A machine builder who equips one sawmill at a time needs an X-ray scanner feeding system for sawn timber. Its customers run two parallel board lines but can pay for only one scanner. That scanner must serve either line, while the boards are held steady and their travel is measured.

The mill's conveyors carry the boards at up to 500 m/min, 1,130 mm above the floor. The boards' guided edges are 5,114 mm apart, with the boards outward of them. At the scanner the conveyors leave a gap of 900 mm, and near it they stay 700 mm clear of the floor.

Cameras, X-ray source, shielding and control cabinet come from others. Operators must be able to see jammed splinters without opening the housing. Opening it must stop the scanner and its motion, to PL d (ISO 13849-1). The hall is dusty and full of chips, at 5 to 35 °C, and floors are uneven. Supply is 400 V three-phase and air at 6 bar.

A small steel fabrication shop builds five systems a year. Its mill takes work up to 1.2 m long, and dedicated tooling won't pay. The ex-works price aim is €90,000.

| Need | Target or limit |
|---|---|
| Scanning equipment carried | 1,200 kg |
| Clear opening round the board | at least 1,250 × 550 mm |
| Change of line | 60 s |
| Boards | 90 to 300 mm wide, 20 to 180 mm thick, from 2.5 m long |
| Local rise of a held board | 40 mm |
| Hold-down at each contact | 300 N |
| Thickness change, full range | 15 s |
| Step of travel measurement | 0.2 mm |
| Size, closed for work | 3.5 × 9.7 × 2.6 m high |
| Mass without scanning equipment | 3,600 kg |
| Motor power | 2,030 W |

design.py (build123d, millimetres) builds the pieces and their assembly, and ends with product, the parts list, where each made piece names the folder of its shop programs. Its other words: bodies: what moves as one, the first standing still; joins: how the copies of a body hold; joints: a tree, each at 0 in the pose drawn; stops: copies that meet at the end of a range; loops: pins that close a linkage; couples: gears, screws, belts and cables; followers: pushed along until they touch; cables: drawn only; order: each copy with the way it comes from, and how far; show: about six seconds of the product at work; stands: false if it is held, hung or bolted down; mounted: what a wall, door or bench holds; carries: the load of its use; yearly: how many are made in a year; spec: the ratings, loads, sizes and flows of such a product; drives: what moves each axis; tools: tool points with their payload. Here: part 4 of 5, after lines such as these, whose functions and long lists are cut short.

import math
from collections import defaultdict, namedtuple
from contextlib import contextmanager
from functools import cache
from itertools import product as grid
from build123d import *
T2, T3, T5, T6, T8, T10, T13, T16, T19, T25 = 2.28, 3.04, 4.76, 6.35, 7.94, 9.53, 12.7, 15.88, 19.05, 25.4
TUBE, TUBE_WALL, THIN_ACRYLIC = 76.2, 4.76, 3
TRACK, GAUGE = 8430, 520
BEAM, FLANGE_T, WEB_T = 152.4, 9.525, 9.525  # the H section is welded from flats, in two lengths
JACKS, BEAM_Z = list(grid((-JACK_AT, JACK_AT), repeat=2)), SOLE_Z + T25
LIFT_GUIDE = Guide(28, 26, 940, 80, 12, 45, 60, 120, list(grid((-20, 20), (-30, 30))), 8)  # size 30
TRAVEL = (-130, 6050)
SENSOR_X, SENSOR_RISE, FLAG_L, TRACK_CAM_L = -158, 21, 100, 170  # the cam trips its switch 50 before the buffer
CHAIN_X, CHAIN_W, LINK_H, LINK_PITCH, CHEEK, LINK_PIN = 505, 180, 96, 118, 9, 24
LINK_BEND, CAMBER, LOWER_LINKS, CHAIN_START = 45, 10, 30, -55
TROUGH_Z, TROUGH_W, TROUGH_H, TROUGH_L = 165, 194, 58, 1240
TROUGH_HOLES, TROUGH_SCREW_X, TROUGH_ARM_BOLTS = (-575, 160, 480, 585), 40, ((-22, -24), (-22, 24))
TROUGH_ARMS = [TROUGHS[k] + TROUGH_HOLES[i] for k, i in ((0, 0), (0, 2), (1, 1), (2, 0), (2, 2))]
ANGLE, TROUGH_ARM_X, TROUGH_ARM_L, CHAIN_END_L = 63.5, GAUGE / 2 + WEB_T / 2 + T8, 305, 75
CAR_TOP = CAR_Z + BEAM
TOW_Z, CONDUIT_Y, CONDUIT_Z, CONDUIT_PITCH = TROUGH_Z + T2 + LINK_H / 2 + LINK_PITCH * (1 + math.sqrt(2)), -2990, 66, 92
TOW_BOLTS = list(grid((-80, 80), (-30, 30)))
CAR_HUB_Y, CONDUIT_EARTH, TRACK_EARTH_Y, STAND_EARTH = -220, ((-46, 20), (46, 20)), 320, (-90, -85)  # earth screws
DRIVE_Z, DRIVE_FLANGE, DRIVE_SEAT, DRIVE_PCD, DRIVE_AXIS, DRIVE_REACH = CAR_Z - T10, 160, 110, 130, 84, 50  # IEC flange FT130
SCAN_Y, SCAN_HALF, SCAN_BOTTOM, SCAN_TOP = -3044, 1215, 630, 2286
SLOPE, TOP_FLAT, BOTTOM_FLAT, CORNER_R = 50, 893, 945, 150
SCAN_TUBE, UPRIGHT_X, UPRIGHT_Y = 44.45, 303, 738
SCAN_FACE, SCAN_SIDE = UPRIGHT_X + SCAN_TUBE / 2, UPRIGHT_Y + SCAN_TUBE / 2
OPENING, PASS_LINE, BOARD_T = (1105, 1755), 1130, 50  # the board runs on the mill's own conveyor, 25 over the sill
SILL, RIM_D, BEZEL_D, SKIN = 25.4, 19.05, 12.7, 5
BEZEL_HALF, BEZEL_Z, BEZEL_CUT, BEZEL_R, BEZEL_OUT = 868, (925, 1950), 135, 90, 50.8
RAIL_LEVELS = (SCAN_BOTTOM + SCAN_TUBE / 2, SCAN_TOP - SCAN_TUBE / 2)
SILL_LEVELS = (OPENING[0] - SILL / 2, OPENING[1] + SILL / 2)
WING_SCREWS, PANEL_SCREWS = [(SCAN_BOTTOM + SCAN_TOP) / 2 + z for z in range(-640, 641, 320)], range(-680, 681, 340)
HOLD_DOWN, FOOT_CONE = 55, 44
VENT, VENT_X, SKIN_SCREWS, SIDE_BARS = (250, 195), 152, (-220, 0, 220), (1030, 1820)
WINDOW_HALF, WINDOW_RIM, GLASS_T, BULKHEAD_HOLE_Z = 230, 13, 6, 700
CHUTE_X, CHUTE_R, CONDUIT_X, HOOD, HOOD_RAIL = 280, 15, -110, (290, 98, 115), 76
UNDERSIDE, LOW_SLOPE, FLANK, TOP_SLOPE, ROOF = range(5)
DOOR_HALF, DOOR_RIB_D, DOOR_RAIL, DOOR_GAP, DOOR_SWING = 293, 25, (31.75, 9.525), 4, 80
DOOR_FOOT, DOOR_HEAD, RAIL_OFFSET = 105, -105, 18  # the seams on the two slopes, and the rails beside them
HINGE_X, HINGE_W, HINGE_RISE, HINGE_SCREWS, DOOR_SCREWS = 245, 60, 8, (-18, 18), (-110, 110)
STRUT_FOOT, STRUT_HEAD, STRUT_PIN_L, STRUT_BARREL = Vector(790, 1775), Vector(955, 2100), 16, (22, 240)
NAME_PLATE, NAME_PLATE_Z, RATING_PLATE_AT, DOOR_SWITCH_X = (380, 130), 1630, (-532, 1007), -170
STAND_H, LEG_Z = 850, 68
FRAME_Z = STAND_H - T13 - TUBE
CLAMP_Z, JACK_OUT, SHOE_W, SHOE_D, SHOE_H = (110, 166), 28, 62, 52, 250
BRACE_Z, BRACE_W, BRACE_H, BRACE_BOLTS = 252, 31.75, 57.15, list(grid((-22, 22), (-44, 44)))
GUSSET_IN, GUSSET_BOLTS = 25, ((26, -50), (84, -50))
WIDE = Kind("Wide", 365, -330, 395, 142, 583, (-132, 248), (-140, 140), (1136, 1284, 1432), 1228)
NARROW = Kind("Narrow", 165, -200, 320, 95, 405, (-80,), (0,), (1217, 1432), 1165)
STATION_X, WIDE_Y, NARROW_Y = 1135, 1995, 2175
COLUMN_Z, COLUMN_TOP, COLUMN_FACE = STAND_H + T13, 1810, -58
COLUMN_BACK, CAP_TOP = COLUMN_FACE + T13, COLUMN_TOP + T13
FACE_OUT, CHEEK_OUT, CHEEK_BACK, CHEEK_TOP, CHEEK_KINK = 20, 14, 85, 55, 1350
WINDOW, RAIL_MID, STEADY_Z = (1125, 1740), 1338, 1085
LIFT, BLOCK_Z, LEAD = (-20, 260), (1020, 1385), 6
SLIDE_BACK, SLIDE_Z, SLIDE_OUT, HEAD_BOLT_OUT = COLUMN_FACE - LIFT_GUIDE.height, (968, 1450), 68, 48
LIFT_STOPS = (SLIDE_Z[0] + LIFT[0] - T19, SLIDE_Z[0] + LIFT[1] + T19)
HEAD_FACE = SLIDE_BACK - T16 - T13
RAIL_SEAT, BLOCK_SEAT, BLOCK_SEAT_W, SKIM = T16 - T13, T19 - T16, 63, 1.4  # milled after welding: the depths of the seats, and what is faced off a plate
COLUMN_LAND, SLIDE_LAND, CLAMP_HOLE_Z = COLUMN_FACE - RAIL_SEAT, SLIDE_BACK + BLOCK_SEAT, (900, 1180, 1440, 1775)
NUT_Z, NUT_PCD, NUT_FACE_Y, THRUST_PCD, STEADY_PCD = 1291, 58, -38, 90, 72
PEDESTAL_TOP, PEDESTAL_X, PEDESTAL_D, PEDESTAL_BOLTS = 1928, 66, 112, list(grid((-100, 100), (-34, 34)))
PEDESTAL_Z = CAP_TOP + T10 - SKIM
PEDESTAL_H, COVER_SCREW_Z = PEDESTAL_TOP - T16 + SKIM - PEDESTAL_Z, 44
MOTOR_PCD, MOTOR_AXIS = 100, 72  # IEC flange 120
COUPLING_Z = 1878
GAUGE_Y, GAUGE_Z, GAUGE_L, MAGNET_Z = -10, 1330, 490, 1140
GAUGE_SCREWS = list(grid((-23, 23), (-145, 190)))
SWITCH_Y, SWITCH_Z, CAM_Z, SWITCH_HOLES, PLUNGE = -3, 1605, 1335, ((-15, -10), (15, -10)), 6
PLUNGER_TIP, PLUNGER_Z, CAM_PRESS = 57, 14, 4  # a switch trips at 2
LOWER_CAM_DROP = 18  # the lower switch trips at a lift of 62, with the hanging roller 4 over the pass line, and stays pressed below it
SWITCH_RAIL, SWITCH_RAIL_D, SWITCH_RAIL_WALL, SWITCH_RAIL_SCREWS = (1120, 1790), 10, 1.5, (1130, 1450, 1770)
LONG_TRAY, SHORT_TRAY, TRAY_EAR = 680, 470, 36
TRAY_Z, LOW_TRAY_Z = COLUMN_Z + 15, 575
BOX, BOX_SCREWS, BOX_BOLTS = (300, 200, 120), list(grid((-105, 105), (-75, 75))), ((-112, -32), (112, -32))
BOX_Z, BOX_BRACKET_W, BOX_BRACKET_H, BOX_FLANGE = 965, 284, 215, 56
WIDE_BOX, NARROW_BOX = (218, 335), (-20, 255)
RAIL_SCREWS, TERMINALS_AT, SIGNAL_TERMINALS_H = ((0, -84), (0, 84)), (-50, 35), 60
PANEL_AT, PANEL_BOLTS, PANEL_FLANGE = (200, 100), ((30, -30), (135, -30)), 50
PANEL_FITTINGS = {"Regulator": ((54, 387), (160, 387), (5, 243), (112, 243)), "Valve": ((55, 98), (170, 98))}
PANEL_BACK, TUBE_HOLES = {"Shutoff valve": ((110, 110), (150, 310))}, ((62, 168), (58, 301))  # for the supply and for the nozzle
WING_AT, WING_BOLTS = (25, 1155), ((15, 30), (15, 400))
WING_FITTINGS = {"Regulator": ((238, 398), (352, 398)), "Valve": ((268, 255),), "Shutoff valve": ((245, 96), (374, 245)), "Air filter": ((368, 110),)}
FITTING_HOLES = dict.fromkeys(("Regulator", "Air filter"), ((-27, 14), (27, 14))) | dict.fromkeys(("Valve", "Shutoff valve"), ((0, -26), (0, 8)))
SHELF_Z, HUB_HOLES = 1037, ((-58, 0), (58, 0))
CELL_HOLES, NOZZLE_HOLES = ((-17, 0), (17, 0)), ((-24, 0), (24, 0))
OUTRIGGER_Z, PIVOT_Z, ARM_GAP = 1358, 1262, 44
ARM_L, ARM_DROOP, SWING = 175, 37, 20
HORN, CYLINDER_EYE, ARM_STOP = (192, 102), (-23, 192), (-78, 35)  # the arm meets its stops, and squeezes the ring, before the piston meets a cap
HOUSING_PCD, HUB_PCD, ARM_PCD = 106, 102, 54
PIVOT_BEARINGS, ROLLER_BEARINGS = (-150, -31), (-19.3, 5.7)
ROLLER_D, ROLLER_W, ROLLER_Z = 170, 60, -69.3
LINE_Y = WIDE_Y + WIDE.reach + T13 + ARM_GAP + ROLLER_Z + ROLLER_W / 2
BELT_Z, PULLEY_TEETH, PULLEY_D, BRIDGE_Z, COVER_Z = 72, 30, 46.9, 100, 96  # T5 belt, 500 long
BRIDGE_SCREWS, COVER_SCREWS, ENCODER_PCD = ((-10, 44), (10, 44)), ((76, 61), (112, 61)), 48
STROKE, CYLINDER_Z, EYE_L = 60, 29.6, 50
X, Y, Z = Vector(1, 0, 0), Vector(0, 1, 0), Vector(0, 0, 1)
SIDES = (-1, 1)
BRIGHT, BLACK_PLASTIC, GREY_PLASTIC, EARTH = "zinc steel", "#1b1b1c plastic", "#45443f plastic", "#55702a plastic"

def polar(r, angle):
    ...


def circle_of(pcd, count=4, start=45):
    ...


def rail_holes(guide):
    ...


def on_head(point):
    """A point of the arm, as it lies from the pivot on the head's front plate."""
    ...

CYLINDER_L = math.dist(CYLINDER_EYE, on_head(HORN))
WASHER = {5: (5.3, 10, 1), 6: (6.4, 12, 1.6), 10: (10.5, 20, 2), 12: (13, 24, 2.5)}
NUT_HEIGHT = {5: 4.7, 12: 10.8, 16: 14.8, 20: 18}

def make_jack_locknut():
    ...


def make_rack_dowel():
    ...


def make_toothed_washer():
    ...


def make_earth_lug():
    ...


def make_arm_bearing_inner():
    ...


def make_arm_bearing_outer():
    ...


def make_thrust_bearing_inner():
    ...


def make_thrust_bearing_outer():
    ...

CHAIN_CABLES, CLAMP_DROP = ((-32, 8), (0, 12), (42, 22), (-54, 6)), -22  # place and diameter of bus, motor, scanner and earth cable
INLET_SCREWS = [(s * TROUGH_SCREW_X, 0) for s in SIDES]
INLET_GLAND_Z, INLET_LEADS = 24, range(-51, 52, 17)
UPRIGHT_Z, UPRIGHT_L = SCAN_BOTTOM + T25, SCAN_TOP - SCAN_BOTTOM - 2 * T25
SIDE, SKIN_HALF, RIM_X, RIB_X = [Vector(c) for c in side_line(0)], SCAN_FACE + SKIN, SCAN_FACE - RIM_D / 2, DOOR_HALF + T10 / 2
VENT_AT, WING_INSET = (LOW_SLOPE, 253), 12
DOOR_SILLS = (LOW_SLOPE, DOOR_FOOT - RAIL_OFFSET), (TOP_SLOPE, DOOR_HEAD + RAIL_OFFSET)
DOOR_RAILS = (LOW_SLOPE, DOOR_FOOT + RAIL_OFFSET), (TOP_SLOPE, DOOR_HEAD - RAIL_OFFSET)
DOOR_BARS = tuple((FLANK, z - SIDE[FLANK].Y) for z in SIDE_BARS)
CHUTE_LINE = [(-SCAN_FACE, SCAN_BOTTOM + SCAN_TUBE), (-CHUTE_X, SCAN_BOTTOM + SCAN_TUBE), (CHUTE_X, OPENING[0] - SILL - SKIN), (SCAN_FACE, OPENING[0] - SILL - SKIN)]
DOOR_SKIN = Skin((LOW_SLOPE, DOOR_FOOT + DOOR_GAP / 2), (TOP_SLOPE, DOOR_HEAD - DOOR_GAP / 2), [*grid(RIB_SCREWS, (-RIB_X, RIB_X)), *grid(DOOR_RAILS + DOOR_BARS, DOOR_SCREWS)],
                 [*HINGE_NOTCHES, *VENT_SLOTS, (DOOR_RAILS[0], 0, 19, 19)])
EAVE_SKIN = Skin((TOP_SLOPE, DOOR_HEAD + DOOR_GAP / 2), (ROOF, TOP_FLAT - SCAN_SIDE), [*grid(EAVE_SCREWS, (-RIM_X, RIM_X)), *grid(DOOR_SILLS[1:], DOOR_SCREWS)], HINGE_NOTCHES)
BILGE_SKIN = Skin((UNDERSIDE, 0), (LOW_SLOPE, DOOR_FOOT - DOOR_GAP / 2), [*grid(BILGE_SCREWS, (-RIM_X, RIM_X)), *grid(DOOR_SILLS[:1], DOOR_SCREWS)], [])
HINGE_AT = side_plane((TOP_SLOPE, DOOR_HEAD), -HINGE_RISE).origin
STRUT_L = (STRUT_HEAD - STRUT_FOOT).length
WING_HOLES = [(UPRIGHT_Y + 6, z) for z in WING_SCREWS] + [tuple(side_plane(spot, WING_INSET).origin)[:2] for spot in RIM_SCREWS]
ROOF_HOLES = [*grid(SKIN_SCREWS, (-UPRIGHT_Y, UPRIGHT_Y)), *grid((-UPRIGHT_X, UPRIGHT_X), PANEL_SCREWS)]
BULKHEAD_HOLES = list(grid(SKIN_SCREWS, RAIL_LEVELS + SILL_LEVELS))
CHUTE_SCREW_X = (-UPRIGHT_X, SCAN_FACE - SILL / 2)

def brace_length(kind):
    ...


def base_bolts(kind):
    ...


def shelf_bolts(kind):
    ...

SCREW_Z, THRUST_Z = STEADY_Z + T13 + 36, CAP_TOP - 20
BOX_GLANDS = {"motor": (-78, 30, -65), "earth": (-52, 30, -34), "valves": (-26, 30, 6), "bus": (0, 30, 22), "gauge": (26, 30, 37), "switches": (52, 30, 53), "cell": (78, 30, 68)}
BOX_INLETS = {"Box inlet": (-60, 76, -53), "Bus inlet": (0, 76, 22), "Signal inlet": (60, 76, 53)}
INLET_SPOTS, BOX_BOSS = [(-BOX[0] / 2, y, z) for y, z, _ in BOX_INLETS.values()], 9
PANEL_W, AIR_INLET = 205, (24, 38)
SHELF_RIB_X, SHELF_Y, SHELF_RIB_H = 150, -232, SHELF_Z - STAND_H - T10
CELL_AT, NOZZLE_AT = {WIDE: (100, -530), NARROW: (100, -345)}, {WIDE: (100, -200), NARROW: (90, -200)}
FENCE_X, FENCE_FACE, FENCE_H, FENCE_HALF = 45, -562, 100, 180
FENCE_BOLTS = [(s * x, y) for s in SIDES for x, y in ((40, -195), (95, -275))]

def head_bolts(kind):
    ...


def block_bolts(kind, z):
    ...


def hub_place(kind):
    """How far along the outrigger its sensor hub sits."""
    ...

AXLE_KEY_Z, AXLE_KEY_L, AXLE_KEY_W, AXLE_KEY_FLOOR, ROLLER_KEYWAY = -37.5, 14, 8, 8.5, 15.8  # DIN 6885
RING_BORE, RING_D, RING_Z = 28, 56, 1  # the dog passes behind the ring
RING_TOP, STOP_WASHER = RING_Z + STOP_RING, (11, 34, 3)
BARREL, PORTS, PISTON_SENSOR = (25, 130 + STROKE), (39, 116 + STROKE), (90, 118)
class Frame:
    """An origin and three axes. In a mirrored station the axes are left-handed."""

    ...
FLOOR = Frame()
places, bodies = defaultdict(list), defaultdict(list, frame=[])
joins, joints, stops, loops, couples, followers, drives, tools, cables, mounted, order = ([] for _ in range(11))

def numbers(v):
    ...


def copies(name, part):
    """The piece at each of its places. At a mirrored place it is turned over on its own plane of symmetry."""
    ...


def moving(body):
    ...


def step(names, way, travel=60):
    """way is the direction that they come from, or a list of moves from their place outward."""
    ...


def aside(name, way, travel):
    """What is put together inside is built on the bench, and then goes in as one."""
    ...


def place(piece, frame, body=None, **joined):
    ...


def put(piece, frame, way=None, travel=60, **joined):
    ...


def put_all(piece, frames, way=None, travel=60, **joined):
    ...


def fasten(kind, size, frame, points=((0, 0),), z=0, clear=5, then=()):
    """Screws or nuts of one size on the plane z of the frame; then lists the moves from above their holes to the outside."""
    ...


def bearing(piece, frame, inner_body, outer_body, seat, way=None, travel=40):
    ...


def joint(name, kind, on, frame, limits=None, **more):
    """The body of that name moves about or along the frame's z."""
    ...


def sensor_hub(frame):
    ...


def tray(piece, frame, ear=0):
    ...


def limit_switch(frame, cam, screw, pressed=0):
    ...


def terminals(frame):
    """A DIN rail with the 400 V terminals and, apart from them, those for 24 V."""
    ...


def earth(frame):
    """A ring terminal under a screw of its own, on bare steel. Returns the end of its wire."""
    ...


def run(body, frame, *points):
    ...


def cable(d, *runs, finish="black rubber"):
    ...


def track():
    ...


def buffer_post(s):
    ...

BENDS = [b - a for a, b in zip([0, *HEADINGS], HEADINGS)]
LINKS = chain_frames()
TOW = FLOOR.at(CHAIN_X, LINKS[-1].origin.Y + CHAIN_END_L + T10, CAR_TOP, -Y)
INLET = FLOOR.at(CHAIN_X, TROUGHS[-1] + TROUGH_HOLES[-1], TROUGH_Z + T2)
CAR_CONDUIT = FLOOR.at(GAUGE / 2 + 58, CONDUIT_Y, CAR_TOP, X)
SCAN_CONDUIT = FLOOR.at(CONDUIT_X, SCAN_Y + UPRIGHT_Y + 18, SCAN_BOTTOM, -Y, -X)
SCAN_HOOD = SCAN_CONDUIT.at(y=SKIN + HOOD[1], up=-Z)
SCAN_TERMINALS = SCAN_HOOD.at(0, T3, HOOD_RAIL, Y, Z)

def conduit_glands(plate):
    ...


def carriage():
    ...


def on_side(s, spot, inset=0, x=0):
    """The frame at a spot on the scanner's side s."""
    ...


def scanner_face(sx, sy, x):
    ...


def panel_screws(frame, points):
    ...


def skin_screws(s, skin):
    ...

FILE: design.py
def side_door(s, rim):
    """A door on two hinges and two gas struts, locked behind the lower sill. The struts' rods point down, so that their oil damps the end of the swing."""
    k = 1 + (s > 0)
    door, lock, side, line = f"door {k}", f"lock {k}", scanner_face(s, s, 0), (STRUT_FOOT - STRUT_HEAD).normalized()
    hinges = [on_side(s, (TOP_SLOPE, DOOR_HEAD), -HINGE_RISE, end * HINGE_X) for end in SIDES]
    leaf_screws = lambda way: [fasten("Cap screw", "M6x16", at, [(way * RAIL_OFFSET, y) for y in HINGE_SCREWS], SKIN - HINGE_RISE) for at in hinges]
    pin = lambda eye, end: put("Strut pin", side.at(eye.X, eye.Y, end * (DOOR_HALF - STRUT_PIN_L), Z * -end), [side.z * end * -35, Z * -150, side.z * end * 250])
    for end in SIDES:
        n = len(places["Strut barrel"]) + 1
        barrel, rod = f"strut {n}", f"strut rod {n}"
        at = side.at(STRUT_HEAD.X, STRUT_HEAD.Y, end * (DOOR_HALF - STRUT_PIN_L / 2), line, Z.cross(line))
        strut = [place("Strut barrel", at, barrel), place("Strut rod", at, rod)]
        sleeve = [place("Strut sleeve", at, rod, press=strut[1])] if end < 0 else []
        step(strut + sleeve, Y * s, 500)
        pin(STRUT_FOOT, end)
        joint(rod, "hinge", "traverse", at.at(z=STRUT_L, up=Y))
        joint(barrel, "slide", rod, at.at(z=STRUT_BARREL[1] - 10, up=-Z))
        loops.append({"between": [barrel, door], "at": numbers(at.origin), "axis": [1, 0, 0]})
    catch = on_side(s, DOOR_RAILS[0], DOOR_RAIL[1])
    with aside(door, Y * s, 500), moving(door):
        ribs = put_all("Door rib", [side.at(z=end * RIB_X) for end in SIDES], Y * s)
        for piece, spots, depth in (("Door rail", DOOR_RAILS, DOOR_RAIL[1]), ("Side bar", DOOR_BARS, 12.7)):
            for spot in spots:
                put(piece, on_side(s, spot, depth), weld=ribs)
        skin = put("Side skin", side, Y * s, 300)
        skin_screws(s, DOOR_SKIN)
        put_all("Vent frame", [on_side(s, VENT_AT, -SKIN, end * VENT_X).turned(90) for end in SIDES], glue=skin)
        put("Name plate", on_side(s, (FLANK, NAME_PLATE_Z - SIDE[FLANK].Y), -SKIN).turned(90), glue=skin)
        for at in hinges:
            step([place("Door leaf", at), place("Fixed leaf", at, "traverse")], at.z)
        leaf_screws(-1)
    leaf_screws(1)
    with moving(door):
        for end in SIDES:
            pin(STRUT_HEAD, end)
        latch = [place("Lock body", catch), place("Lock tongue", catch, lock)]
        step(latch, [catch.z * -45, X * 500])
    joint(door, "hinge", "traverse", side.at(HINGE_AT.X, HINGE_AT.Y, HINGE_X), (0, DOOR_SWING), after={lock: 90}, holds_by=strut)
    joint(lock, "hinge", door, catch, (0, 90), holds_by=latch)
    stops.extend([{"joint": door, "at": 0, "between": [skin, rim]}, {"joint": door, "at": DOOR_SWING, "between": strut}])


def scanner_frame():
    """Welds the frame. Returns a bottom rail, and a rim and the door switch's lug of each side."""
    middle, corners, face = FLOOR.at(y=SCAN_Y), list(grid(SIDES, SIDES)), scanner_face
    corner = lambda sx, sy, z: middle.axes((sx * UPRIGHT_X, sy * UPRIGHT_Y, z), X * sx, Y * sy)
    stud_y = UPRIGHT_Y - 13
    stud_in = BEZEL_R - math.sqrt(BEZEL_R ** 2 - (stud_y - BEZEL_HALF + BEZEL_CUT + BEZEL_R * math.tan(math.radians(SLOPE / 2))) ** 2)
    posts = dict(zip(corners, put_all("Scanner upright", [corner(*c, UPRIGHT_Z) for c in corners])))
    caps = {c: [put("Upright cap", corner(*c, UPRIGHT_Z).at(up=-Z), weld=posts[c]), put("Upright cap", corner(*c, SCAN_TOP - T25), weld=posts[c])] for c in corners}
    sills, rims, lugs = [], {}, []
    for s in SIDES:
        along, across = [posts[s, k] for k in SIDES], [posts[k, s] for k in SIDES]
        put_all("Scanner rail", [middle.at(s * UPRIGHT_X, 0, z, Y, X * s) for z in RAIL_LEVELS], X * s, weld=along)
        sills.append(put_all("Scanner sill", [middle.at(s * (SCAN_FACE - SILL / 2), 0, z, Y * s, X * s) for z in SILL_LEVELS], X * s, weld=along)[0])
        rails = put_all("Scanner cross rail", [middle.at(0, s * UPRIGHT_Y, z, X * -k * s, Z * k) for k, z in zip(SIDES, RAIL_LEVELS)], Y * s, weld=across)
        bars = put_all("Scanner cross sill", [middle.at(0, s * UPRIGHT_Y, z, X, Y * s) for z in SILL_LEVELS], Y * s, weld=across)
        put("Window frame", middle.at(0, s * (SCAN_SIDE - GLASS_T - T3), 0, Y * s, X * -s), weld=bars)
    plate = put("Conduit plate", SCAN_CONDUIT, -Z, weld=rails[0])
    put("Hood end", SCAN_HOOD.at(z=HOOD[2]), weld=put("Terminal hood", SCAN_HOOD, weld=plate))
    put("Scanner grating", middle.at(z=OPENING[0] - 10), [Z * 60, X * 700], weld=sills)
    for c in corners:
        rims[c] = put("Scanner rim", face(*c, RIM_X), weld=caps[c])
        put("Side stay", face(*c, RIM_X), weld=[posts[c], rims[c]])
        put("Strut lug", face(*c, RIB_X), weld=posts[c])
        studs = put_all("Bezel stud", [face(*c, SCAN_FACE).at(stud_y, z - s * stud_in) for s, z in zip(SIDES, BEZEL_Z)], weld=posts[c])
        rims[c, "bezel"] = put("Bezel rim", face(*c, SCAN_FACE + BEZEL_OUT + BEZEL_D / 2), weld=studs)
    for s in SIDES:
        joins.append([*(rims[(s, k), "bezel"] for k in SIDES), "weld"])
        put("Bezel lintel", face(s, s, SCAN_FACE + BEZEL_OUT + BEZEL_D), weld=[rims[(s, k), "bezel"] for k in SIDES])
        sill, _ = [put("Door sill", on_side(s, spot, DOOR_RAIL[1]), weld=[rims[k, s] for k in SIDES]) for spot in DOOR_SILLS]
        lug = on_side(s, DOOR_RAILS[0], DOOR_RAIL[1] + SENSOR_RISE + T10, DOOR_SWITCH_X)
        put("Sensor lug", lug, -lug.z, weld=put("Sensor post", lug.at(-42, 0, T10, X), -lug.z, weld=sill))
        lugs.append(lug)
    return rails[0], [rims[1, s] for s in SIDES], lugs


def scanner():
    """The housing on its levelling screws. Returns the frames of its door switches."""
    middle, corners = FLOOR.at(y=SCAN_Y), list(grid(SIDES, SIDES))
    feet, under, seat = [(sx * UPRIGHT_X, sy * UPRIGHT_Y) for sx, sy in corners], middle.at(up=-Z), CAR_TOP + T13
    with aside("scanner", Z, 300):
        rail, rims, lugs = scanner_frame()
        switches = [lug.at(z=-3.5) for lug in lugs]
        chute = middle.at(up=-Y)
        put("Chip chute", chute, [X * 46, Z * -60, (chute.point(*CHUTE_LINE[2]) - chute.point(*CHUTE_LINE[1])) * 1.3])
        panel_screws(middle.at(z=CHUTE_LINE[0][1]), grid(CHUTE_SCREW_X[:1], PANEL_SCREWS))
        panel_screws(under.at(z=SILL - OPENING[0]), grid(CHUTE_SCREW_X[1:], PANEL_SCREWS))
        for lid in (under.at(z=-SCAN_BOTTOM), middle.at(z=SCAN_TOP)):
            put("Roof panel", lid, travel=120)
            panel_screws(lid, ROOF_HOLES)
        conduit_glands(SCAN_CONDUIT)
        terminals(SCAN_TERMINALS)
        for k, s in enumerate(SIDES):
            wall, side = middle.at(0, s * SCAN_SIDE, 0, Y * s, X * -s), scanner_face(s, s, 0)
            put("Camera glass", wall.at(0, sum(OPENING) / 2, -GLASS_T), glue=f"Window frame-{k + 1}")
            put("Bulkhead", wall, Z, 1700)
            panel_screws(wall, BULKHEAD_HOLES)
            put("Door switch", switches[k])
            put("Sensor locknut", lugs[k].at(z=T10))
            put("Entry skin" if s > 0 else "Bilge skin", side, Y * s, 300)
            skin_screws(s, BILGE_SKIN)
            side_door(s, rims[k])
            put("Eave skin", side, on_side(s, DOOR_SILLS[1]).z)
            skin_screws(s, EAVE_SKIN)
        for s in SIDES:
            front = scanner_face(s, s, SCAN_FACE)
            put("Upper panel", front, [front.z * 10, Z * 600])
            lower = put("Lower panel" if s > 0 else "Outlet panel", front, [front.z * 10, Z * -600])
            panel_screws(front, grid(PANEL_SCREWS, RAIL_LEVELS + SILL_LEVELS))
            for end in SIDES:
                put("Wing panel", scanner_face(s, end, SCAN_FACE), [front.z * 10, Y * end * 600])
                panel_screws(scanner_face(s, end, SCAN_FACE), WING_HOLES)
        put("Rating plate", front.at(*RATING_PLATE_AT, SKIN), glue=lower)
        put_all("Lifting eye", [middle.at(*p, SCAN_TOP) for p in feet])
        for (sx, sy), p in zip(corners, feet):
            foot = middle.at(*p, seat)
            with aside(f"scanner foot {sx} {sy}", -Z, 60):
                put("Levelling screw", foot)
                put("Scanner foot", foot.at(z=T25, up=-Z, right=X * -sy), Z, 250)
                fasten("Nut", "M20", foot, z=T25, clear=200)
                fasten("Nut", "M20", foot, z=SCAN_BOTTOM - seat - NUT_HEIGHT[20], clear=40)
    held = [(sx * UPRIGHT_X, sy * (UPRIGHT_Y - HOLD_DOWN)) for sx, sy in corners]
    fasten("Bolt", "M16x65", middle, held, seat + T25)
    for s in SIDES:
        fasten("Nut", "M16", under, [p for p in held if p[0] * s > 0], FLANGE_T - CAR_TOP, then=[X * s * 70])
    tools.append({"on": rail, "at": [0, SCAN_Y, sum(OPENING) / 2], "payload_kg": 1200})  # cameras, X-ray source and shielding hang on the frame
    return switches


def cable_chain():
    put("Chain fixed end", LINKS[0])
    fasten("Cap screw", "M6x16", FLOOR.at(CHAIN_X, TROUGH_ARMS[-1], TROUGH_Z + T2 + 8), [(s * TROUGH_SCREW_X, 0) for s in SIDES])
    put("Track inlet", INLET)
    fasten("Button screw", "M6x10", INLET.at(z=-T2, up=-Z), INLET_SCREWS)
    last = "frame"
    for k, link in enumerate(LINKS[:-1]):
        with moving(f"link {k + 1}") as body:
            put("Chain link", link, "opened")
        joint(body, "hinge", last, link.at(up=-X), (-2 * CAMBER * (k > LOWER_LINKS + 2) - BENDS[k], LINK_BEND - BENDS[k]), limp=True)
        last = body
    with moving("traverse"):
        put("Chain moving end", LINKS[-1], "opened")
        fasten("Cap screw", "M8x25", TOW.at(0, TOW_Z - CAR_TOP, up=-Z), TOW_BOLTS)
    loops.append({"between": ["traverse", last], "at": numbers(LINKS[-1].origin), "axis": [1, 0, 0]})


def traverse_cables(motor, hubs, ends, door_switches):
    def chain(x):
        along = [stop for k, link in enumerate(LINKS[:-1]) for stop in run(f"link {k + 1}", link, (x, -LINK_PITCH / 2, 0))]
        start = run("frame", INLET, (x, -16, INLET_GLAND_Z), (x, -44, INLET_GLAND_Z)) + run("frame", LINKS[0], *[(x, y, CLAMP_DROP) for y in (CHAIN_END_L + 4, 58, 20)])
        return start + along + run("traverse", LINKS[-1], (x, -45, 0), (x, -CHAIN_END_L, 0), (x, -CHAIN_END_L - 10, 0))

    def gland(k):
        x, d = CHAIN_CABLES[k + 1]
        at, out = k * CONDUIT_PITCH, CHAIN_X + x - CAR_CONDUIT.origin.X
        return d, chain(x) + run("traverse", CAR_CONDUIT, (at - 80, CONDUIT_Z + 10, out), (at, CONDUIT_Z, 75), (at, CONDUIT_Z, 30), (at, CONDUIT_Z, -30), (at, CONDUIT_Z, -110))

    def lead(lane):
        return run("frame", INLET, *[(INLET_LEADS[lane], y, INLET_GLAND_Z) for y in (50, 16)])

    def home(lane, start):
        """On the floor between the beams, under the near one, and up into the trough."""
        x, y, s = 12 * lane - 30, 190 + 20 * lane, math.copysign(1, start)
        return run("frame", FLOOR, (x, start, 5), (x, start - s * 200, 5), (x, y + s * 400, 5), (x, y + s * 200, 5), (170, y, 32), (335, y, 34), (362, y, 90), (392, y, 180), (CHAIN_X + INLET_LEADS[lane] - 28, y, 191)) + lead(lane)

    into = lambda k: run("traverse", SCAN_CONDUIT, *[(k * CONDUIT_PITCH, CONDUIT_Z, z) for z in (240, 90, 0)])
    motor_gland = lambda x: run("traverse", motor, (DRIVE_REACH + x, 94, DRIVE_AXIS + 100), (DRIVE_REACH + x, 94, DRIVE_AXIS + 54))
    cable(*gland(-1), run("traverse", hubs[0], (40, 110, 90), (40, 70, 22), (40, 32, 22)))
    cable(*gland(0), run("traverse", motor, (60, 85, 225), (220, 94, 228)), motor_gland(236))
    cable(*gland(1), into(-1), run("traverse", SCAN_TERMINALS, (-25, TERMINALS_AT[0] - 18, 34)))
    cable(6, motor_gland(277)[::-1], run("traverse", motor, (270, 150, 205), (150, 200, 180)), run("traverse", hubs[0], (20, 70, 26), (20, 32, 22)))
    cable(6, run("traverse", hubs[1], (-40, 32, 22), (-40, 75, 18), (-40, 85, -60)), run("traverse", hubs[0], (-40, 85, 70), (-40, 65, 22), (-40, 32, 22)))
    cable(8, run("traverse", hubs[0], (0, 32, 22), (0, 90, 22), (150, 190, 50)), into(0), run("traverse", SCAN_TERMINALS, (-25, 4, 34)))
    through_belly = run("traverse", FLOOR.at(y=SCAN_Y), *[(0, y, BULKHEAD_HOLE_Z if abs(y) > 600 else SCAN_BOTTOM + 5) for y in (-815, -772, -750, -700, -540, -400, 400, 540, 700, 750, 772, 790)])
    for switch, way, y in zip(door_switches, (through_belly, []), (20, 55)):
        cable(5, run("traverse", switch, (0, 0, -24), (0, 0, -60)), way, run("traverse", SCAN_TERMINALS, (0, y, 150), (0, y, 90), (0, y, SIGNAL_TERMINALS_H)))
    with moving("traverse"):
        feed, bond = (CAR_CONDUIT.at(*spot, 0, -Z, Y) for spot in CONDUIT_EARTH)
        frame_lug, (x, d) = SCAN_CONDUIT.at(*CONDUIT_EARTH[1], T6, Z, Y), CHAIN_CABLES[-1]
        over = run("traverse", CAR_CONDUIT, (-165, 112, 105), (-100, 135, 30), (-55, 125, -25))
        cable(d, chain(x), over, earth(feed)[::-1], finish=EARTH)
        cable(d, earth(bond), run("traverse", bond, (0, 50, 90)), run("traverse", frame_lug, (0, 50, 90)), earth(frame_lug)[::-1], finish=EARTH)
    web = FLOOR.at((GAUGE + WEB_T) / 2, TRACK_EARTH_Y, BEAM_Z + BEAM / 2, X, Z)
    cable(d, earth(web), run("frame", INLET, (-130, 215, 5), (20, 205, INLET_GLAND_Z)), lead(-1), finish=EARTH)
    for k, (s, (switch, (sensor, *at_lines))) in enumerate(zip(SIDES, ends)):
        cable(6, run("frame", switch, (-38, 0, 16), (-62, 0, 8), (-72, 20, -70), (-60, -10, -225), (-40, -55, -235), (0, -75, -282)), home(k, s * 3600))
        cable(5, run("frame", sensor, (0, 0, -24), (5, 0, -70), (100, 0, -165), (110, 60, -210)), home(2 + k, s * 3600))
        for lane, at in enumerate(at_lines, 4):
            cable(5, run("frame", at, (0, 0, -24), (0, 0, -160), (-50, 0, -210), (-240, 0, -212)), home(lane, at.origin.Y - math.copysign(120, at.origin.Y)))


def traverse():
    ends = track()
    with moving("traverse"):
        bumpers, seats, motor, hubs = carriage()
    for s, bumper, end in zip(SIDES, bumpers, TRAVEL):
        stops.append({"joint": "traverse", "at": end, "between": [bumper, buffer_post(s)]})
    cable_chain()
    with moving("traverse"):
        door_switches = scanner()
    traverse_cables(motor, hubs, ends, door_switches)
    return seats


# ---------------------------------------------------------------- Stations

def stand(n, kind, frame, base):
    wide, middle = kind is WIDE, frame.at(y=(kind.front + kind.back) / 2)
    half_x, half_y = kind.half - TUBE / 2, (kind.back - kind.front - TUBE) / 2
    legs = {(sx, sy): middle.at(sx * half_x, sy * half_y, right=X * sy) for sx, sy in grid(SIDES, SIDES)}
    sides = {(0, s): middle.at(0, s * half_y, FRAME_Z + TUBE / 2, X, Y * s) for s in SIDES} | {(s, 0): middle.at(s * half_x, 0, FRAME_Z + TUBE / 2, Y, X * s) for s in SIDES}

    def knees(sx, sy):
        top = Vector(sx * half_x, sy * half_y, FRAME_Z)
        return {side: middle.axes(top + inward * (TUBE / 2) + Vector(side) * (TUBE / 2 - GUSSET_IN - T8), inward, Z, Vector(side)) for side, inward in (((0, sy), X * -sx), ((sx, 0), Y * -sy))}

    def leg_fittings(at, tube, brace_side):
        put("Jack tab", at.at(0, TUBE / 2, LEG_Z), at.y, weld=tube)
        put("Brace pad", at.at(*(brace_side * (TUBE / 2) + Z * BRACE_Z), brace_side), weld=tube)

    def top_frame():
        tubes = {}
        for side, at in sides.items():
            tubes[side] = put(f"{kind.name} {'side' if side[0] else 'end'} tube", at, at.x, 100, weld=[tubes[0, s] for s in SIDES if side[0]])
        put(f"{kind.name} stand top", base.at(z=STAND_H - T13), weld=list(tubes.values()))
        return tubes

    for (sx, sy), at in legs.items():
        with aside(f"foot {n} {sx} {sy}", Z, 300):
            plate = put("Foot plate", middle.axes((sx * half_x, sy * half_y, 0), X * sx, Y * sy))
            put("Leg shoe", at.at(0, TUBE / 2 - TUBE_WALL, T8, right=-X), weld=plate)
        mounted.append(plate)
        put("Nut bar", at.at(0, TUBE / 2 - TUBE_WALL - T5, 0, -Y))
    if wide:
        for (sx, sy), at in legs.items():
            with aside(f"leg {n} {sx} {sy}", Z, 250):
                tube = put("Left leg" if sx == sy else "Right leg", at.at(z=LEG_Z))
                leg_fittings(at, tube, X * -sx * sy)
                for gusset in knees(sx, sy).values():
                    put("Bolted gusset", gusset, gusset.x, weld=tube)
        with aside(f"stand top {n}", Z, 150):
            tubes = top_frame()
            for side, tube in tubes.items():
                put_all("Gusset lug", [knees(*c)[side].at(z=-T13) for c in legs if side in knees(*c)], -Z, weld=tube)
        for c in legs:
            for gusset in knees(*c).values():
                fasten("Bolt", "M10x20", gusset, GUSSET_BOLTS, T8)
    else:
        with aside(f"stand {n}", Z, 250):
            tubes, posts = top_frame(), []
            for (sx, sy), at in legs.items():
                tube = put("Narrow leg", at.at(z=LEG_Z), -Z, weld=[tubes[0, sy], tubes[sx, 0]])
                leg_fittings(at, tube, -Y)
                for side, gusset in knees(sx, sy).items():
                    put("Welded gusset", gusset, weld=[tube, tubes[side]])
                posts += [tube] * (frame.x.X * sx < 0)
            strap = base.at(TUBE - kind.half, (kind.front + kind.back - SHORT_TRAY) / 2, LOW_TRAY_Z, X, -Z)
            put("Tray strap", strap, [X * 20, Y * 600], weld=posts)
        tray("Short tray", strap.at(z=T6))
    for at in legs.values():
        fasten("Bolt", "M10x25", at.at(0, TUBE / 2, 0, Y, -X), [(0, z) for z in CLAMP_Z])
    jacks = list(grid((-half_x, half_x), (-half_y - TUBE / 2 - JACK_OUT, half_y + TUBE / 2 + JACK_OUT)))
    fasten("Nut", "M12", middle, jacks, LEG_Z + T13)
    fasten("Bolt", "M12x180", middle, jacks, T8 + 180)
    for s in SIDES:
        centre = middle.at(0, s * half_y, BRACE_Z, X, Y * s) if wide else middle.at(s * half_x, 0, BRACE_Z, Y, X * s)
        ends = [centre.at(z=k * brace_length(kind) / 2, up=Z * k) for k in SIDES]
        with aside(f"brace {n} {s}", centre.x, 150):
            tube = put(f"{kind.name} brace", ends[0].at(up=-Z))
            for end in ends:
                put("Brace plate", end, weld=tube)
        for end in ends:
            fasten("Button screw", "M10x16", end.at(up=-Z), BRACE_BOLTS, then=[centre.x * 120])
    if wide:
        for side in ((0, 1), (-1, 0)):
            tray("Long tray", sides[side].at(TUBE / 2, 0, -LONG_TRAY / 2, X))


def column(n, kind, frame):
    """Column, rails and slide."""
    lift, cheek_x = f"lift {n}", kind.rail + CHEEK_OUT
    with aside(f"column {n}", Z, 100):
        base = put(f"{kind.name} column base", frame.at(z=STAND_H))
        face = put(f"{kind.name} column face", frame.at(y=COLUMN_BACK, up=-Y), Z, weld=base)
        cheeks = [put(piece, frame.at(x, up=X), frame.y, 200, weld=[base, face]) for piece, x in (("Gauge cheek", cheek_x - T10), ("Switch cheek", -cheek_x))]
        put(f"{kind.name} column shelf", frame.at(z=STEADY_Z), frame.y, 200, weld=[face, *cheeks])
        put(f"{kind.name} column cap", frame.at(z=COLUMN_TOP), weld=[face, *cheeks])
        bars = put_all(f"{kind.name} stop bar", [frame.at(0, COLUMN_LAND, z, right=-X) for z in LIFT_STOPS], -frame.y, weld=face)
    fasten("Bolt", "M10x25", frame, base_bolts(kind), COLUMN_Z)
    front, plate = frame.at(y=COLUMN_FACE, up=-Y), frame.at(y=SLIDE_BACK, up=-Y)
    put_all("Lift rail", [front.at(s * kind.rail, RAIL_MID) for s in SIDES])
    fasten("Cap screw", "M8x25", front.at(y=RAIL_MID), grid((-kind.rail, kind.rail), rail_holes(LIFT_GUIDE)), LIFT_GUIDE.rail_h - LIFT_GUIDE.sink)
    with moving(lift):
        for z in BLOCK_Z:
            put_all("Lift block", [front.at(s * kind.rail, z) for s in SIDES], Z, 1900 - z)
        with aside(f"slide {n}", -frame.y, 200):
            sheet = put(f"{kind.name} slide", plate)
            lug = put("Stop lug", frame.at(0, SLIDE_LAND, SLIDE_Z[0]), frame.y, weld=sheet)
            put("Nut bracket", frame.at(z=NUT_Z), frame.y, weld=sheet)
            for cam, z in (("Switch cam", CAM_Z), ("Lower cam", kind.switch - LOWER_CAM_DROP)):
                put(cam, frame.at(-cheek_x - SWITCH_RAIL_D - PLUNGER_Z - T8 / 2, SLIDE_LAND, z, X), frame.y, weld=sheet)
        fasten("Bolt", "M8x25", plate, block_bolts(kind, BLOCK_Z[0]), T16)
        fasten("Flush screw", "M8x25", plate, block_bolts(kind, BLOCK_Z[1]), T16 - 0.14)
    joint(lift, "slide", "frame", frame.at(kind.rail, COLUMN_FACE - 18, BLOCK_Z[1]), LIFT)
    stops.extend({"joint": lift, "at": end, "between": [lug, bar]} for end, bar in zip(LIFT, bars))

def lift_drive(n, frame, motor, window):
    """Screw, bearings, coupling, pedestal and gearmotor."""
    lift, screw = f"lift {n}", f"screw {n}"
    with aside(f"steady {n}", [Z * 10, frame.y * 200], 0):
        bearing("Steady bearing", motor.at(z=SCREW_Z), screw, "frame", put("Steady housing", motor.at(z=STEADY_Z + T13)))
    fasten("Washer", "M6", motor, circle_of(STEADY_PCD), STEADY_Z + T13 + 8, 40, [frame.y * 250])
    fasten("Cap screw", "M6x20", motor, circle_of(STEADY_PCD), STEADY_Z + T13 + 8 + WASHER[6][2], 55, [frame.y * 250])
    spindle, nut = place("Lift screw", motor.at(z=SCREW_Z), screw), place("Lift nut", motor.at(z=NUT_Z + T25 - SKIM), lift)
    step([spindle, nut], Z, 750)
    with moving(lift):
        fasten("Cap screw", "M6x30", motor, circle_of(NUT_PCD), NUT_Z + T25 - SKIM + 14)
    housing = put("Thrust housing", motor.at(z=CAP_TOP), travel=100)
    joins.append([bearing("Thrust bearing", motor.at(z=THRUST_Z), screw, "frame", housing, travel=80), spindle, "press"])
    put("Thrust cover", motor.at(z=CAP_TOP + 8))
    fasten("Cap screw", "M6x25", motor, circle_of(THRUST_PCD), CAP_TOP + 8 + T5)

    def hub(piece, at, bore):
        put(piece, at, -at.z)
        fasten("Set screw", "M5x8", at.at(0, bore / 2 + 8, 20, Y))

    with moving(screw):
        put("Screw lock ring", motor.at(z=THRUST_Z + 28))
        put("Screw key", motor.at(z=SCREW_Z), motor.x)
        hub("Screw coupling hub", motor.at(z=COUPLING_Z, up=-Z), 16)
        put("Coupling spider", motor.at(z=COUPLING_Z))
    with aside(f"pedestal {n}", Z, 120):
        foot = put("Pedestal foot", motor.at(z=PEDESTAL_Z, up=-Z))
        walls = put_all("Pedestal wall", [motor.at(s * PEDESTAL_X, 0, PEDESTAL_Z, X * s, Y * s) for s in SIDES], Z, weld=foot)
        put("Pedestal top", motor.at(z=PEDESTAL_Z + PEDESTAL_H), weld=walls)
    fasten("Washer", "M10", motor, PEDESTAL_BOLTS, PEDESTAL_Z)
    fasten("Cap screw", "M10x20", motor, PEDESTAL_BOLTS, PEDESTAL_Z + WASHER[10][2])
    flange = motor.at(z=PEDESTAL_TOP)
    with aside(f"gearmotor {n}", Z, 100):
        drive = [place("Lift gearmotor", flange), place("Lift output", flange, screw)]
        step(drive, Z)
        with moving(screw):
            hub("Motor coupling hub", motor.at(z=COUPLING_Z), 20)
    fasten("Cap screw", "M6x20", flange, circle_of(MOTOR_PCD), 9)
    for s in SIDES:
        cover = frame.at(0, s * PEDESTAL_D / 2, PEDESTAL_Z, Y * s, X * -s)
        piece, t = ("Coupling guard", THIN_ACRYLIC) if window and s < 0 else ("Pedestal cover", T2)
        put(piece, cover)
        fasten("Button screw", "M5x12", cover, [(k * (PEDESTAL_X + T13 / 2), COVER_SCREW_Z) for k in SIDES], t)
    joint(screw, "hinge", "frame", motor.at(z=THRUST_Z + 14))
    couples.append({"follows": screw, "drive": lift, "ratio": -360 / LEAD, "between": [spindle, nut], "unit": True})
    drives.append({"joint": lift, "by": drive, "rated": 6000, "peak": 9000, "speed": 14, "brake": True})  # 20 N m on the screw, 30% efficient
    return flange


def swing_arm(k, lift, pivot, raised):
    """One pressure roller with its arm, encoder and cylinder. Returns the frames of the encoder and the cylinder."""
    arm, roller, pulses, barrel, rod = (f"{name} {k}" for name in ("arm", "roller", "encoder", "cylinder", "rod"))
    lever, back = pivot.turned(raised - ARM_DROOP), -pivot.z
    axle, encoder = lever.at(ARM_L), pivot.turned(raised).at(z=BRIDGE_Z + T5)

    def pulley(at, way):
        name = put("Pulley", at, way)
        fasten("Set screw", "M4x10", at.at(15, 0, 13, X))
        return name

    def bearing_pair(at, seats, spacer, inner, outer, housing):
        rear = bearing("Arm bearing", at.at(z=seats[0]), inner, outer, housing, back)
        with moving(inner):
            put(spacer, at.at(z=seats[0] + 17), travel=seats[1] - seats[0] + 20)
        return [rear, bearing("Arm bearing", at.at(z=seats[1]), inner, outer, housing)]

    with moving(lift):
        with aside(f"pivot {k}", pivot.z, 150):
            bearing_pair(pivot, PIVOT_BEARINGS, "Pivot spacer", arm, lift, put("Pivot housing", pivot))
        fasten("Cap screw", "M8x20", pivot, circle_of(HOUSING_PCD), 10 - ARM_GAP)
        post = pivot.at(*on_head(ARM_STOP))
        stop = put("Arm stop", post.at(z=RING_Z))
        put("Stop washer", post.at(z=RING_TOP))
        fasten("Cap screw", "M10x20", post, z=RING_TOP + STOP_WASHER[2])
        put("Cylinder post", pivot.at(*CYLINDER_EYE, -ARM_GAP))
        fasten("Bolt", "M10x30", pivot.at(*CYLINDER_EYE, -ARM_GAP - T13, -Z))
        put("Horn spacer", pivot.at(*CYLINDER_EYE, T13))
    with moving(arm):
        with aside(f"swing arm {k}", pivot.z, 200):
            plate = put("Swing arm", lever)
            put("Bridge bar", lever.at(0, BRIDGE_SCREWS[0][1], T13), weld=plate)
            dog = put("Stop dog", lever.at(z=-T25, right=Vector(ARM_STOP).normalized()).turned(-SWING), back, weld=plate)
            put("Pivot shaft", lever, back)
            fasten("Cap screw", "M8x25", lever, circle_of(ARM_PCD), T13)
            hub = put("Roller hub", axle)
            fasten("Cap screw", "M5x20", axle.at(up=-Z), circle_of(HUB_PCD))
            rings = bearing_pair(axle, ROLLER_BEARINGS, "Hub spacer", roller, arm, hub)
            with moving(roller):
                put("Roller axle", axle, back, 120, press=rings)
                put("Axle lock ring", axle.at(z=ROLLER_BEARINGS[1] + 17), travel=80)
                put("Roller key", axle.at(z=AXLE_KEY_Z), axle.x)
                wheel = put("Roller", axle.at(z=ROLLER_Z), back)
                put("Roller washer", axle.at(z=ROLLER_Z + 22, up=-Z))
                fasten("Bolt", "M10x20", axle.at(z=ROLLER_Z + 17, up=-Z))
                driver = pulley(axle.at(z=BELT_Z, up=-Z), pivot.z)
        end = pivot.at(z=PIVOT_BEARINGS[0], up=-Z)
        put("Pivot cap", end, travel=30)
        fasten("Bolt", "M12x40", end, z=18)
        with aside(f"encoder {k}", pivot.z, 80):
            put("Encoder plate", lever.at(z=BRIDGE_Z))
            step([place("Encoder", encoder), place("Encoder shaft", encoder, pulses)], pivot.z)
            fasten("Cap screw", "M4x12", encoder.at(z=-T5, up=-Z, right=-X), circle_of(ENCODER_PCD, 3, 90))
            with moving(pulses):
                driven = pulley(lever.at(z=BELT_Z), back)
        fasten("Cap screw", "M6x16", lever, BRIDGE_SCREWS, BRIDGE_Z + T5)
        belt = put("Encoder belt", lever.at(z=BELT_Z), "wound")  # an endless belt, slipped over the pulleys while the encoder plate is slack
        if lever.mirrored:
            put("Left belt cover", lever.axes((0, 0, 0), X, -Y), travel=120)
        else:
            put("Right belt cover", lever, travel=120)
        put("Cover strap", lever.at(z=COVER_Z))
        fasten("Cap screw", "M6x100", lever, COVER_SCREWS, COVER_Z + T3)
        put("Horn spacer", lever.at(*HORN, T13))
    line = Vector(on_head(HORN)).rotate(Axis.Z, raised) - Vector(CYLINDER_EYE)
    cylinder = pivot.at(*CYLINDER_EYE, CYLINDER_Z, line.normalized(), Z.cross(line.normalized()))
    with aside(f"cylinder {k}", pivot.z, 150), moving(rod):
        drive = [place("Cylinder barrel", cylinder, barrel), place("Cylinder rod", cylinder.at(z=line.length - CYLINDER_L))]
        step(drive, pivot.z)
        fasten("Thin nut", "M12x1.25", cylinder, z=line.length - EYE_L - 6, clear=40)
        put("Rod end", cylinder.at(z=line.length))
    with moving(lift):
        put("Shoulder screw", pivot.at(*CYLINDER_EYE, T13 + 25))
    with moving(arm):
        put("Shoulder screw", lever.at(*HORN, T13 + 25))
    joint(arm, "hinge", lift, pivot.at(z=PIVOT_BEARINGS[1] + 8), (-raised, SWING - raised))
    joint(roller, "hinge", arm, axle.at(z=ROLLER_BEARINGS[1] + 8))
    joint(pulses, "hinge", arm, encoder)
    joint(barrel, "hinge", lift, pivot.at(*CYLINDER_EYE, CYLINDER_Z))
    joint(rod, "slide", barrel, cylinder.at(z=BARREL[1]))
    loops.append({"between": [rod, arm], "at": numbers(lever.point(*HORN, CYLINDER_Z)), "axis": numbers(pivot.z)})
    stops.extend([{"joint": arm, "at": -raised, "between": [plate, stop]}, {"joint": arm, "at": SWING - raised, "between": [dog, f"Stop post-{k}"]}])
    couples.append({"follows": pulses, "drive": roller, "between": [driven, driver], "belt": belt})
    drives.append({"joint": arm, "by": drive, "rated": 70, "peak": 83, "speed": 60})  # at 6 bar it pulls 630 N and pushes 750 N, less a tenth, on a lever of 123
    tools.append({"on": wheel, "at": numbers(axle.point(0, 0, ROLLER_Z + ROLLER_W / 2)), "payload_kg": 30})  # its press on the board
    return encoder, cylinder


def head(n, kind, frame, base, pivots):
    """The welded head on the slide. Returns the frame of its sensor hub."""
    plate = frame.at(y=HEAD_FACE + T13, up=-Y)
    tubes = [frame.at(x, HEAD_FACE, OUTRIGGER_Z, -Y, X * (-1 if x < 0 else 1)) for x in kind.outriggers]
    with moving(f"lift {n}"):
        with aside(f"head {n}", -frame.y, 100):
            sheet = put(f"{kind.name} head plate", plate)
            arms = put_all(f"{kind.name} outrigger", tubes, weld=sheet)
            for x, arm in zip(kind.outriggers, arms):
                put(f"{kind.name} head gusset", frame.at(x, HEAD_FACE, OUTRIGGER_Z - TUBE / 2, -X, -Y), -Z, 250, weld=[sheet, arm])
            front = put(f"{kind.name} front plate", base.at(y=-kind.reach, up=-Y), weld=arms)
            put_all("Stop post", [pivot.at(*on_head(ARM_STOP)) for pivot in pivots], weld=front)
        fasten("Bolt", "M12x25", plate, head_bolts(kind), T13)
        link = frame.at(kind.rail + SLIDE_OUT, 0, MAGNET_Z, X)
        with aside(f"marker {n}", link.z, 60):
            put("Marker link", link)
            put("Gauge marker", link.at(GAUGE_Y), -link.z)
            fasten("Cap screw", "M4x16", link, [(GAUGE_Y + s * 9, 0) for s in SIDES], T8)
        fasten("Button screw", "M5x16", link, [(SLIDE_BACK - T16 / 2, s * 8) for s in SIDES], T8)
        return sensor_hub(tubes[0].at(TUBE / 2, 0, hub_place(kind), X, Z * (1 if kind is WIDE else -1)))


def fittings(n, kind, frame):
    """Transducer, limit switches, trays and air fittings. Returns the frames of those that are wired or piped."""
    cheek_x, found = kind.rail + CHEEK_OUT, defaultdict(list)
    gauge = found["gauge"] = frame.at(cheek_x, GAUGE_Y, GAUGE_Z, X)
    put("Height gauge", gauge)
    fasten("Cap screw", "M5x20", gauge, GAUGE_SCREWS, 12, 40)
    rail = frame.at(-cheek_x, SWITCH_Y + SWITCH_HOLES[0][1], 0, -X, -Y)
    put("Switch rail", rail)
    fasten("Button screw", "M5x10", rail, [(0, z) for z in SWITCH_RAIL_SCREWS], SWITCH_RAIL_WALL, 15)
    for z, cam, pressed in ((SWITCH_Z, "Switch cam", 0), (kind.switch, "Lower cam", CAM_PRESS)):
        switch = frame.at(-cheek_x - SWITCH_RAIL_D, SWITCH_Y, z, -X, Z)
        put_all("Rail slider", [switch.at(*p, -SWITCH_RAIL_WALL) for p in SWITCH_HOLES], -Z, z - SWITCH_RAIL[0] + 30)
        found["switches"].append(limit_switch(switch, f"{cam}-{n}", "M5x40", pressed))
    tray("Motor tray", frame.at(cheek_x - T10 / 2, CHEEK_BACK, TRAY_Z, Y, -X))
    tray("Long tray" if kind is WIDE else "Short tray", frame.at(T10 / 2 - cheek_x + TRAY_EAR, CHEEK_BACK, TRAY_Z, Y, -X), TRAY_EAR)
    if kind is WIDE:
        foot = frame.at(-PANEL_AT[0], PANEL_AT[1], STAND_H)
        put("Valve panel", foot, frame.y)
        fasten("Bolt", "M8x16", foot, [(-x, y) for x, y in PANEL_BOLTS], T5)
        face, layout = foot.at(up=Y, right=-X), PANEL_FITTINGS | PANEL_BACK
        put_all("Grommet", [face.at(*spot, -T5) for spot in TUBE_HOLES])
        put("Air inlet", face.at(*AIR_INLET))
        fasten("Thin nut", "M16x1", face.at(*AIR_INLET, -T5, -Z))
    else:
        face, layout = frame.at(-cheek_x, *WING_AT, X), WING_FITTINGS
        put("Valve wing", face.at(z=-T5), frame.y)
        fasten("Bolt", "M8x16", face.at(z=-T5, up=-Z), [(y, -z) for y, z in WING_BOLTS])
    for piece, spots in layout.items():
        for spot in spots:
            at, valve = face.at(*spot, -T5, -Z, -X) if kind is WIDE and piece in PANEL_BACK else face.at(*spot), "valve" in piece.lower()
            step([place(piece, at), *([place(piece + " fittings", at)] if valve else [])], at.z, 110)
            fasten("Cap screw", "M4x25" if valve else "M4x8", at, FITTING_HOLES[piece], 21 if valve else 3, 90)
            found[piece].append(at)
    return found | {"panel": face}


def junction_box(n, kind, base):
    foot = base.at(*(WIDE_BOX if kind is WIDE else NARROW_BOX), STAND_H)
    box = foot.at(z=BOX_Z - STAND_H, up=Y)
    put("Box bracket", foot)
    fasten("Bolt", "M8x12", foot, BOX_BOLTS, T3)
    with aside(f"box {n}", box.z, 60):
        put("Junction box", box)
        terminals(box.at(z=BOX_BOSS))
        for piece, spot in zip(BOX_INLETS, INLET_SPOTS):
            put(piece, box.at(*spot, -X))
        put("Junction box lid", box)
    for d, (y, z, pole) in zip((10, 9, 7), BOX_INLETS.values()):
        cable(d, run("frame", box, (7 - BOX[0] / 2, y, z), (-90, y, z + 4), (10, pole, z + 10), (62, pole, 68), (52, pole, 45), (25, pole, 43)))
    fasten("Button screw", "M6x10", box.at(z=-T3, up=-Z), BOX_SCREWS)
    return box


def sensor_shelf(n, kind, frame, base):
    top, foot = base.at(z=SHELF_Z + T13), frame.at(z=STAND_H + T10)
    with aside(f"shelf {n}", -frame.y, 200):
        plate = put(f"{kind.name} shelf base", frame.at(z=STAND_H))
        if kind is WIDE:
            web = put("Shelf web", foot.at(y=SHELF_Y, up=-Y), Z, weld=plate)
            stem = put_all("Shelf rib", [foot.at(s * SHELF_RIB_X, SHELF_Y, up=X) for s in SIDES], Z, 200, weld=[plate, web])
        else:
            stem = put("Narrow shelf web", foot.at(y=shelf_bolts(kind)[0][1], up=-Y), Z, weld=plate)
        put(f"{kind.name} shelf", frame.at(z=SHELF_Z), weld=stem)
    fasten("Bolt", "M10x20", foot, shelf_bolts(kind))
    if kind is WIDE:
        with aside(f"fence {n}", Z, 60):
            put("Fence wall", top.at(FENCE_X, FENCE_FACE, T13), weld=put("Board fence", top))
        top = top.at(z=T13)
        fasten("Bolt", "M10x25", top, FENCE_BOLTS)
    cell, nozzle = top.at(*CELL_AT[kind]), top.at(*NOZZLE_AT[kind])
    for piece, at, screws in (("Photocell", cell, CELL_HOLES), ("Air nozzle", nozzle, NOZZLE_HOLES)):
        put(piece, at)
        fasten("Cap screw", "M4x25", at, screws, 16)
    return cell, nozzle


def past_column(kind, frame, out):
    """From the sensor shelf to the back of the column."""
    x = -kind.rail - out
    return run("frame", frame, (x - 12, -235, 1068), (x - 40, -150, 1030), (x - 4, 20, 930))


def station_cables(n, kind, frame, base, motor, box, hub, cell, found, arms):
    lift, wide = f"lift {n}", kind is WIDE
    motor_x, head_x, loop_x = kind.rail + 9, 27 - kind.rail, -kind.rail - 84

    def gland(name):
        y, z, pole = BOX_GLANDS[name]
        return run("frame", box, (-215 - z / 3, y, -50), (-205, y, z - 8), (-165, y, z), (-125, y, z), (-55, pole, 30 + z / 3), (-25, pole, 43))

    def head_loop(lane):
        """Along the outrigger, then a slack loop beside the column."""
        x = loop_x - 9 * lane
        return run(lift, frame, (x, -170, 1408), (x, -115, 1350)) + run("frame", frame, (x, -85, 1200), (x, -10, 1200), (x, 25, 1340))

    lug = base.at(*(WIDE_BOX if wide else NARROW_BOX), STAND_H).at(*STAND_EARTH).turned(90)
    cable(4, earth(lug), gland("earth"), finish=EARTH)
    rear = 1 if motor.y.dot(frame.y) > 0 else -1
    cable(10, run("frame", motor, (236, rear * 54, 166), (236, rear * 90, 150), (190, rear * 92, 20)),
          run("frame", frame, (motor_x, 78, 1830), (motor_x, 78, 1740), (motor_x, 103, CHEEK_KINK), (motor_x, 103, 1090), (motor_x - 20, 150, 1030)), gland("motor"))
    cable(5, run("frame", found["gauge"], (0, -GAUGE_L / 2 - 12, 17), (0, -GAUGE_L / 2 - 50, 17), (80, -360, 36), (150, -365, 30)), gland("gauge"))
    for k, switch in enumerate(found["switches"]):
        x = -kind.rail - 30 - 6 * k
        cable(5, run("frame", switch, (-38, 0, 16), (-62, 8, 16), (-90, 62, 6 + 6 * k)), run("frame", frame, (x, 70, 1000), (x, 125, 920)), gland("switches"))
    cable(4, run("frame", cell, (0, 24, 8), (0, 50, 8), (-60 * frame.x.dot(cell.x), 80, 8)), past_column(kind, frame, 42), run("frame", frame, (-kind.rail - 42, 125, 900)), gland("cell"))
    over = run("frame", frame, (loop_x, 110, 1440), (-kind.rail - 40, 150, 1440), (head_x - 10, 148, 1430), (head_x, 104, 1320), (head_x, 104, 1040), (head_x, 150, 975))
    cable(7, run(lift, hub, (0, 32, 22), (0, 58, 22)), head_loop(0), over, gland("bus"))
    for valve in found["Valve"] + found["Shutoff valve"]:
        if not wide:
            way = [(-35, 200, 1170), (-70, 185, 1105), (-170, 185, 1090)]
        else:
            way = [] if valve in found["Valve"] else [(-205, 50, 965), (-188, 98, 965), (-170, 150, 975)]
        cable(4.6, run("frame", valve, (0, 44, 26), (0, 40, 68), (-20, -20, 76)), run("frame", frame, *way), gland("valves"))
    for j, (k, encoder, cylinder) in enumerate(arms):
        x = kind.pivots[j]
        top = lambda lane: run(lift, base, (x + 28 + 9 * lane, -kind.reach - 30, 1490), (x + 28 + 9 * lane, -kind.reach + 15, 1488)) + run(lift, frame, (kind.outriggers[0] + 9 * lane - 25 * j, 130 - kind.reach, 1412))
        cable(5, run(f"arm {k}", encoder, (0, 40, 28), (0, 70, 26)), run(lift, encoder, (10, 170, -30), (26, 232, -45)), top(0), run(lift, hub, (40 - 20 * j, 58, 20), (40 - 20 * j, 32, 22)))
        sensor = run(f"cylinder {k}", cylinder, (28, 6, PISTON_SENSOR[0]), (34, 14, 68), (58, 16, 40))
        cable(3, sensor, top(3), run(lift, hub, (-20 - 20 * j, 58, 20), (-20 - 20 * j, 32, 22)))
        cable(4, run(f"cylinder {k}", cylinder, (38, 0, PORTS[0] + 14), (38, 0, PISTON_SENSOR[1])))  # pilot of the check valve
        for port, z in enumerate(PORTS):
            lane, valve, y = 1 + 2 * j + port, found["Valve"][j], (2, -20)[port]
            if wide:
                down = run("frame", frame, (loop_x - 9 * lane, 100, 1360), (loop_x - 9 * lane, 168, 1290), (loop_x - 9 * lane, 168, 1040)) + run("frame", valve, (-66, y, 42))
            else:
                down = run("frame", valve, (-150, y, -75), (-140, y, -20), (-115, y, 12))
            cable(8, run(f"cylinder {k}", cylinder, (47, 0, z), (62, 0, z - 4)), top(1 + port), head_loop(lane), down, run("frame", valve, (-48, y, 11), (-32, y, 11)))


def air_supply(kind, frame, found, nozzle):
    """The tubes from the inlet to the valves and the nozzle."""
    regulators, (main, blast) = found["Regulator"], found["Shutoff valve"]
    panel = lambda *points: run("frame", found["panel"], *points)
    inlet = lambda regulator: run("frame", regulator, (-50, -54, 26), (-50, -20, 26), (-32, -10, 26))
    outlet = lambda regulator: run("frame", regulator, (32, -10, 26), (46, -10, 26))
    port = lambda valve, side: run("frame", valve, (side * 50, -9, 11), (side * 32, -9, 11))
    cable(8, inlet(regulators[0])[::-1], inlet(regulators[1]))
    if kind is WIDE:
        cable(8, panel((*AIR_INLET, -24), (*AIR_INLET, -50), (34, 85, -40)), port(main, 1))
        cable(8, port(main, -1)[::-1], panel((168, 150, -20), (120, 182, -28), (*TUBE_HOLES[0], -16), (*TUBE_HOLES[0], 8)), inlet(regulators[3]))
        cable(8, outlet(regulators[3]), panel((168, 270, 26), (150, 312, 26)), inlet(regulators[1]))
        cable(8, inlet(regulators[0])[::-1], panel((-40, 300, 26), (-46, 245, 26)), inlet(regulators[2])[2:])
        cable(8, outlet(regulators[2]), panel((58, 275, 26), (*TUBE_HOLES[1], 8), (*TUBE_HOLES[1], -12)), port(blast, 1))
        fed, down = found["Valve"], run("frame", frame, (-400, 60, 1080), (-260, 40, 920))
    else:
        cable(8, inlet(found["Air filter"][0])[2:], port(main, 1))
        cable(8, port(main, -1)[::-1], panel((184, 130, 34), (184, 280, 40)), inlet(regulators[0]))
        fed, down = [*found["Valve"], blast], panel((308, 190, 24), (298, 40, 36)) + run("frame", frame, (-125, 200, 1105), (-147, 120, 940))
    for regulator, valve in zip(regulators, fed):
        cable(8, outlet(regulator), run("frame", regulator, (64, -30, 50), (56, -80, 68)), run("frame", valve, (70, -4, 48)), port(valve, 1))
    cable(6, port(blast, -1)[::-1], down, past_column(kind, frame, 50)[::-1], run("frame", nozzle, (0, 45, 8), (0, 12, 8)))


def station(n, kind, x, y, motor_turn=0, window=False, raised=0):
    """Stations at +y mirror those at -y; a wide column is the same on both, turned round."""
    line = 1 if y > 0 else -1
    base, turned = Frame((x, y, 0), X, Y * -line), FLOOR.at(x, y).turned(90 + 90 * line)
    frame = turned if kind is WIDE else base
    stand(n, kind, turned, base)
    box = junction_box(n, kind, base)
    column(n, kind, frame)
    motor = lift_drive(n, frame, FLOOR.at(x, y).turned(motor_turn), window)
    found, (cell, nozzle) = fittings(n, kind, frame), sensor_shelf(n, kind, frame, base)
    pivots = [base.at(at, -kind.reach - T13 - ARM_GAP, PIVOT_Z, -Y) for at in kind.pivots]
    hub = head(n, kind, frame, base, pivots)
    arms = [(k, *swing_arm(k, f"lift {n}", pivot, raised)) for k, pivot in enumerate(pivots, len(places["Swing arm"]) + 1)]
    station_cables(n, kind, frame, base, motor, box, hub, cell, found, arms)
    air_supply(kind, frame, found, nozzle)
    return n, [k for k, *_ in arms], raised


def feed(line, seconds):
    """The heads of a line rise and come down to the board, the arms press, and the rollers run."""
    lifts = lambda mm: {f"lift {n}": mm for n, *_ in line}
    each = lambda name, angle: {f"{name} {k}": angle - raised for _, arms, raised in line for k in arms}
    on_board = PASS_LINE + BOARD_T + ROLLER_D / 2 - PIVOT_Z + polar(ARM_L, ARM_DROOP - 3)[1]
    moves = [lifts(230) | each("arm", SWING), lifts(round(on_board, 1)), each("arm", 3) | each("roller", 180), each("roller", 720)]
    return [{"move": move, "seconds": seconds} for move in moves]


def run_scanner(start, end):
    """The scanner runs along the track, and the bend of the chain rolls on link by link."""
    first, last = (at / (2 * LINK_PITCH) for at in (start, end))
    bend = lambda k: {f"link {i + 1}": round(LINK_BEND * max(min(i + k - LOWER_LINKS + 1, LOWER_LINKS + 4 - i - k, 1), 0) - BENDS[i], 2) for i in range(LOWER_LINKS + 3)}
    return [{"move": {"traverse": round(2 * LINK_PITCH * k, 1), **bend(k)}, "seconds": 0.12, "steady": True} for k in [*range(int(first) + 1, int(last) + 1), last]]


SCANNER_SEATS, AT_LINE = traverse(), [s * LINE_Y - SCAN_Y for s in SIDES]
LINE_1 = [station(1, WIDE, STATION_X, -WIDE_Y, window=True), station(2, NARROW, -STATION_X, -NARROW_Y, raised=12)]
LINE_2 = [station(3, WIDE, STATION_X, WIDE_Y), station(4, NARROW, -STATION_X, NARROW_Y, 180)]

if __name__ == "__main__":
    assembly = Compound(children=[
        *copies("Jack locknut", make_jack_locknut()),  # Jack locknut
        *copies("Rack dowel", make_rack_dowel()),  # Rack dowel
        *copies("Toothed washer", make_toothed_washer()),  # Toothed washer
        *copies("Earth lug", make_earth_lug()),  # Earth lug
        *copies("Arm bearing inner", make_arm_bearing_inner()),  # Arm bearing inner
        *copies("Arm bearing outer", make_arm_bearing_outer()),  # Arm bearing outer
        *copies("Thrust bearing inner", make_thrust_bearing_inner()),  # Thrust bearing inner
        *copies("Thrust bearing outer", make_thrust_bearing_outer()),  # Thrust bearing outer
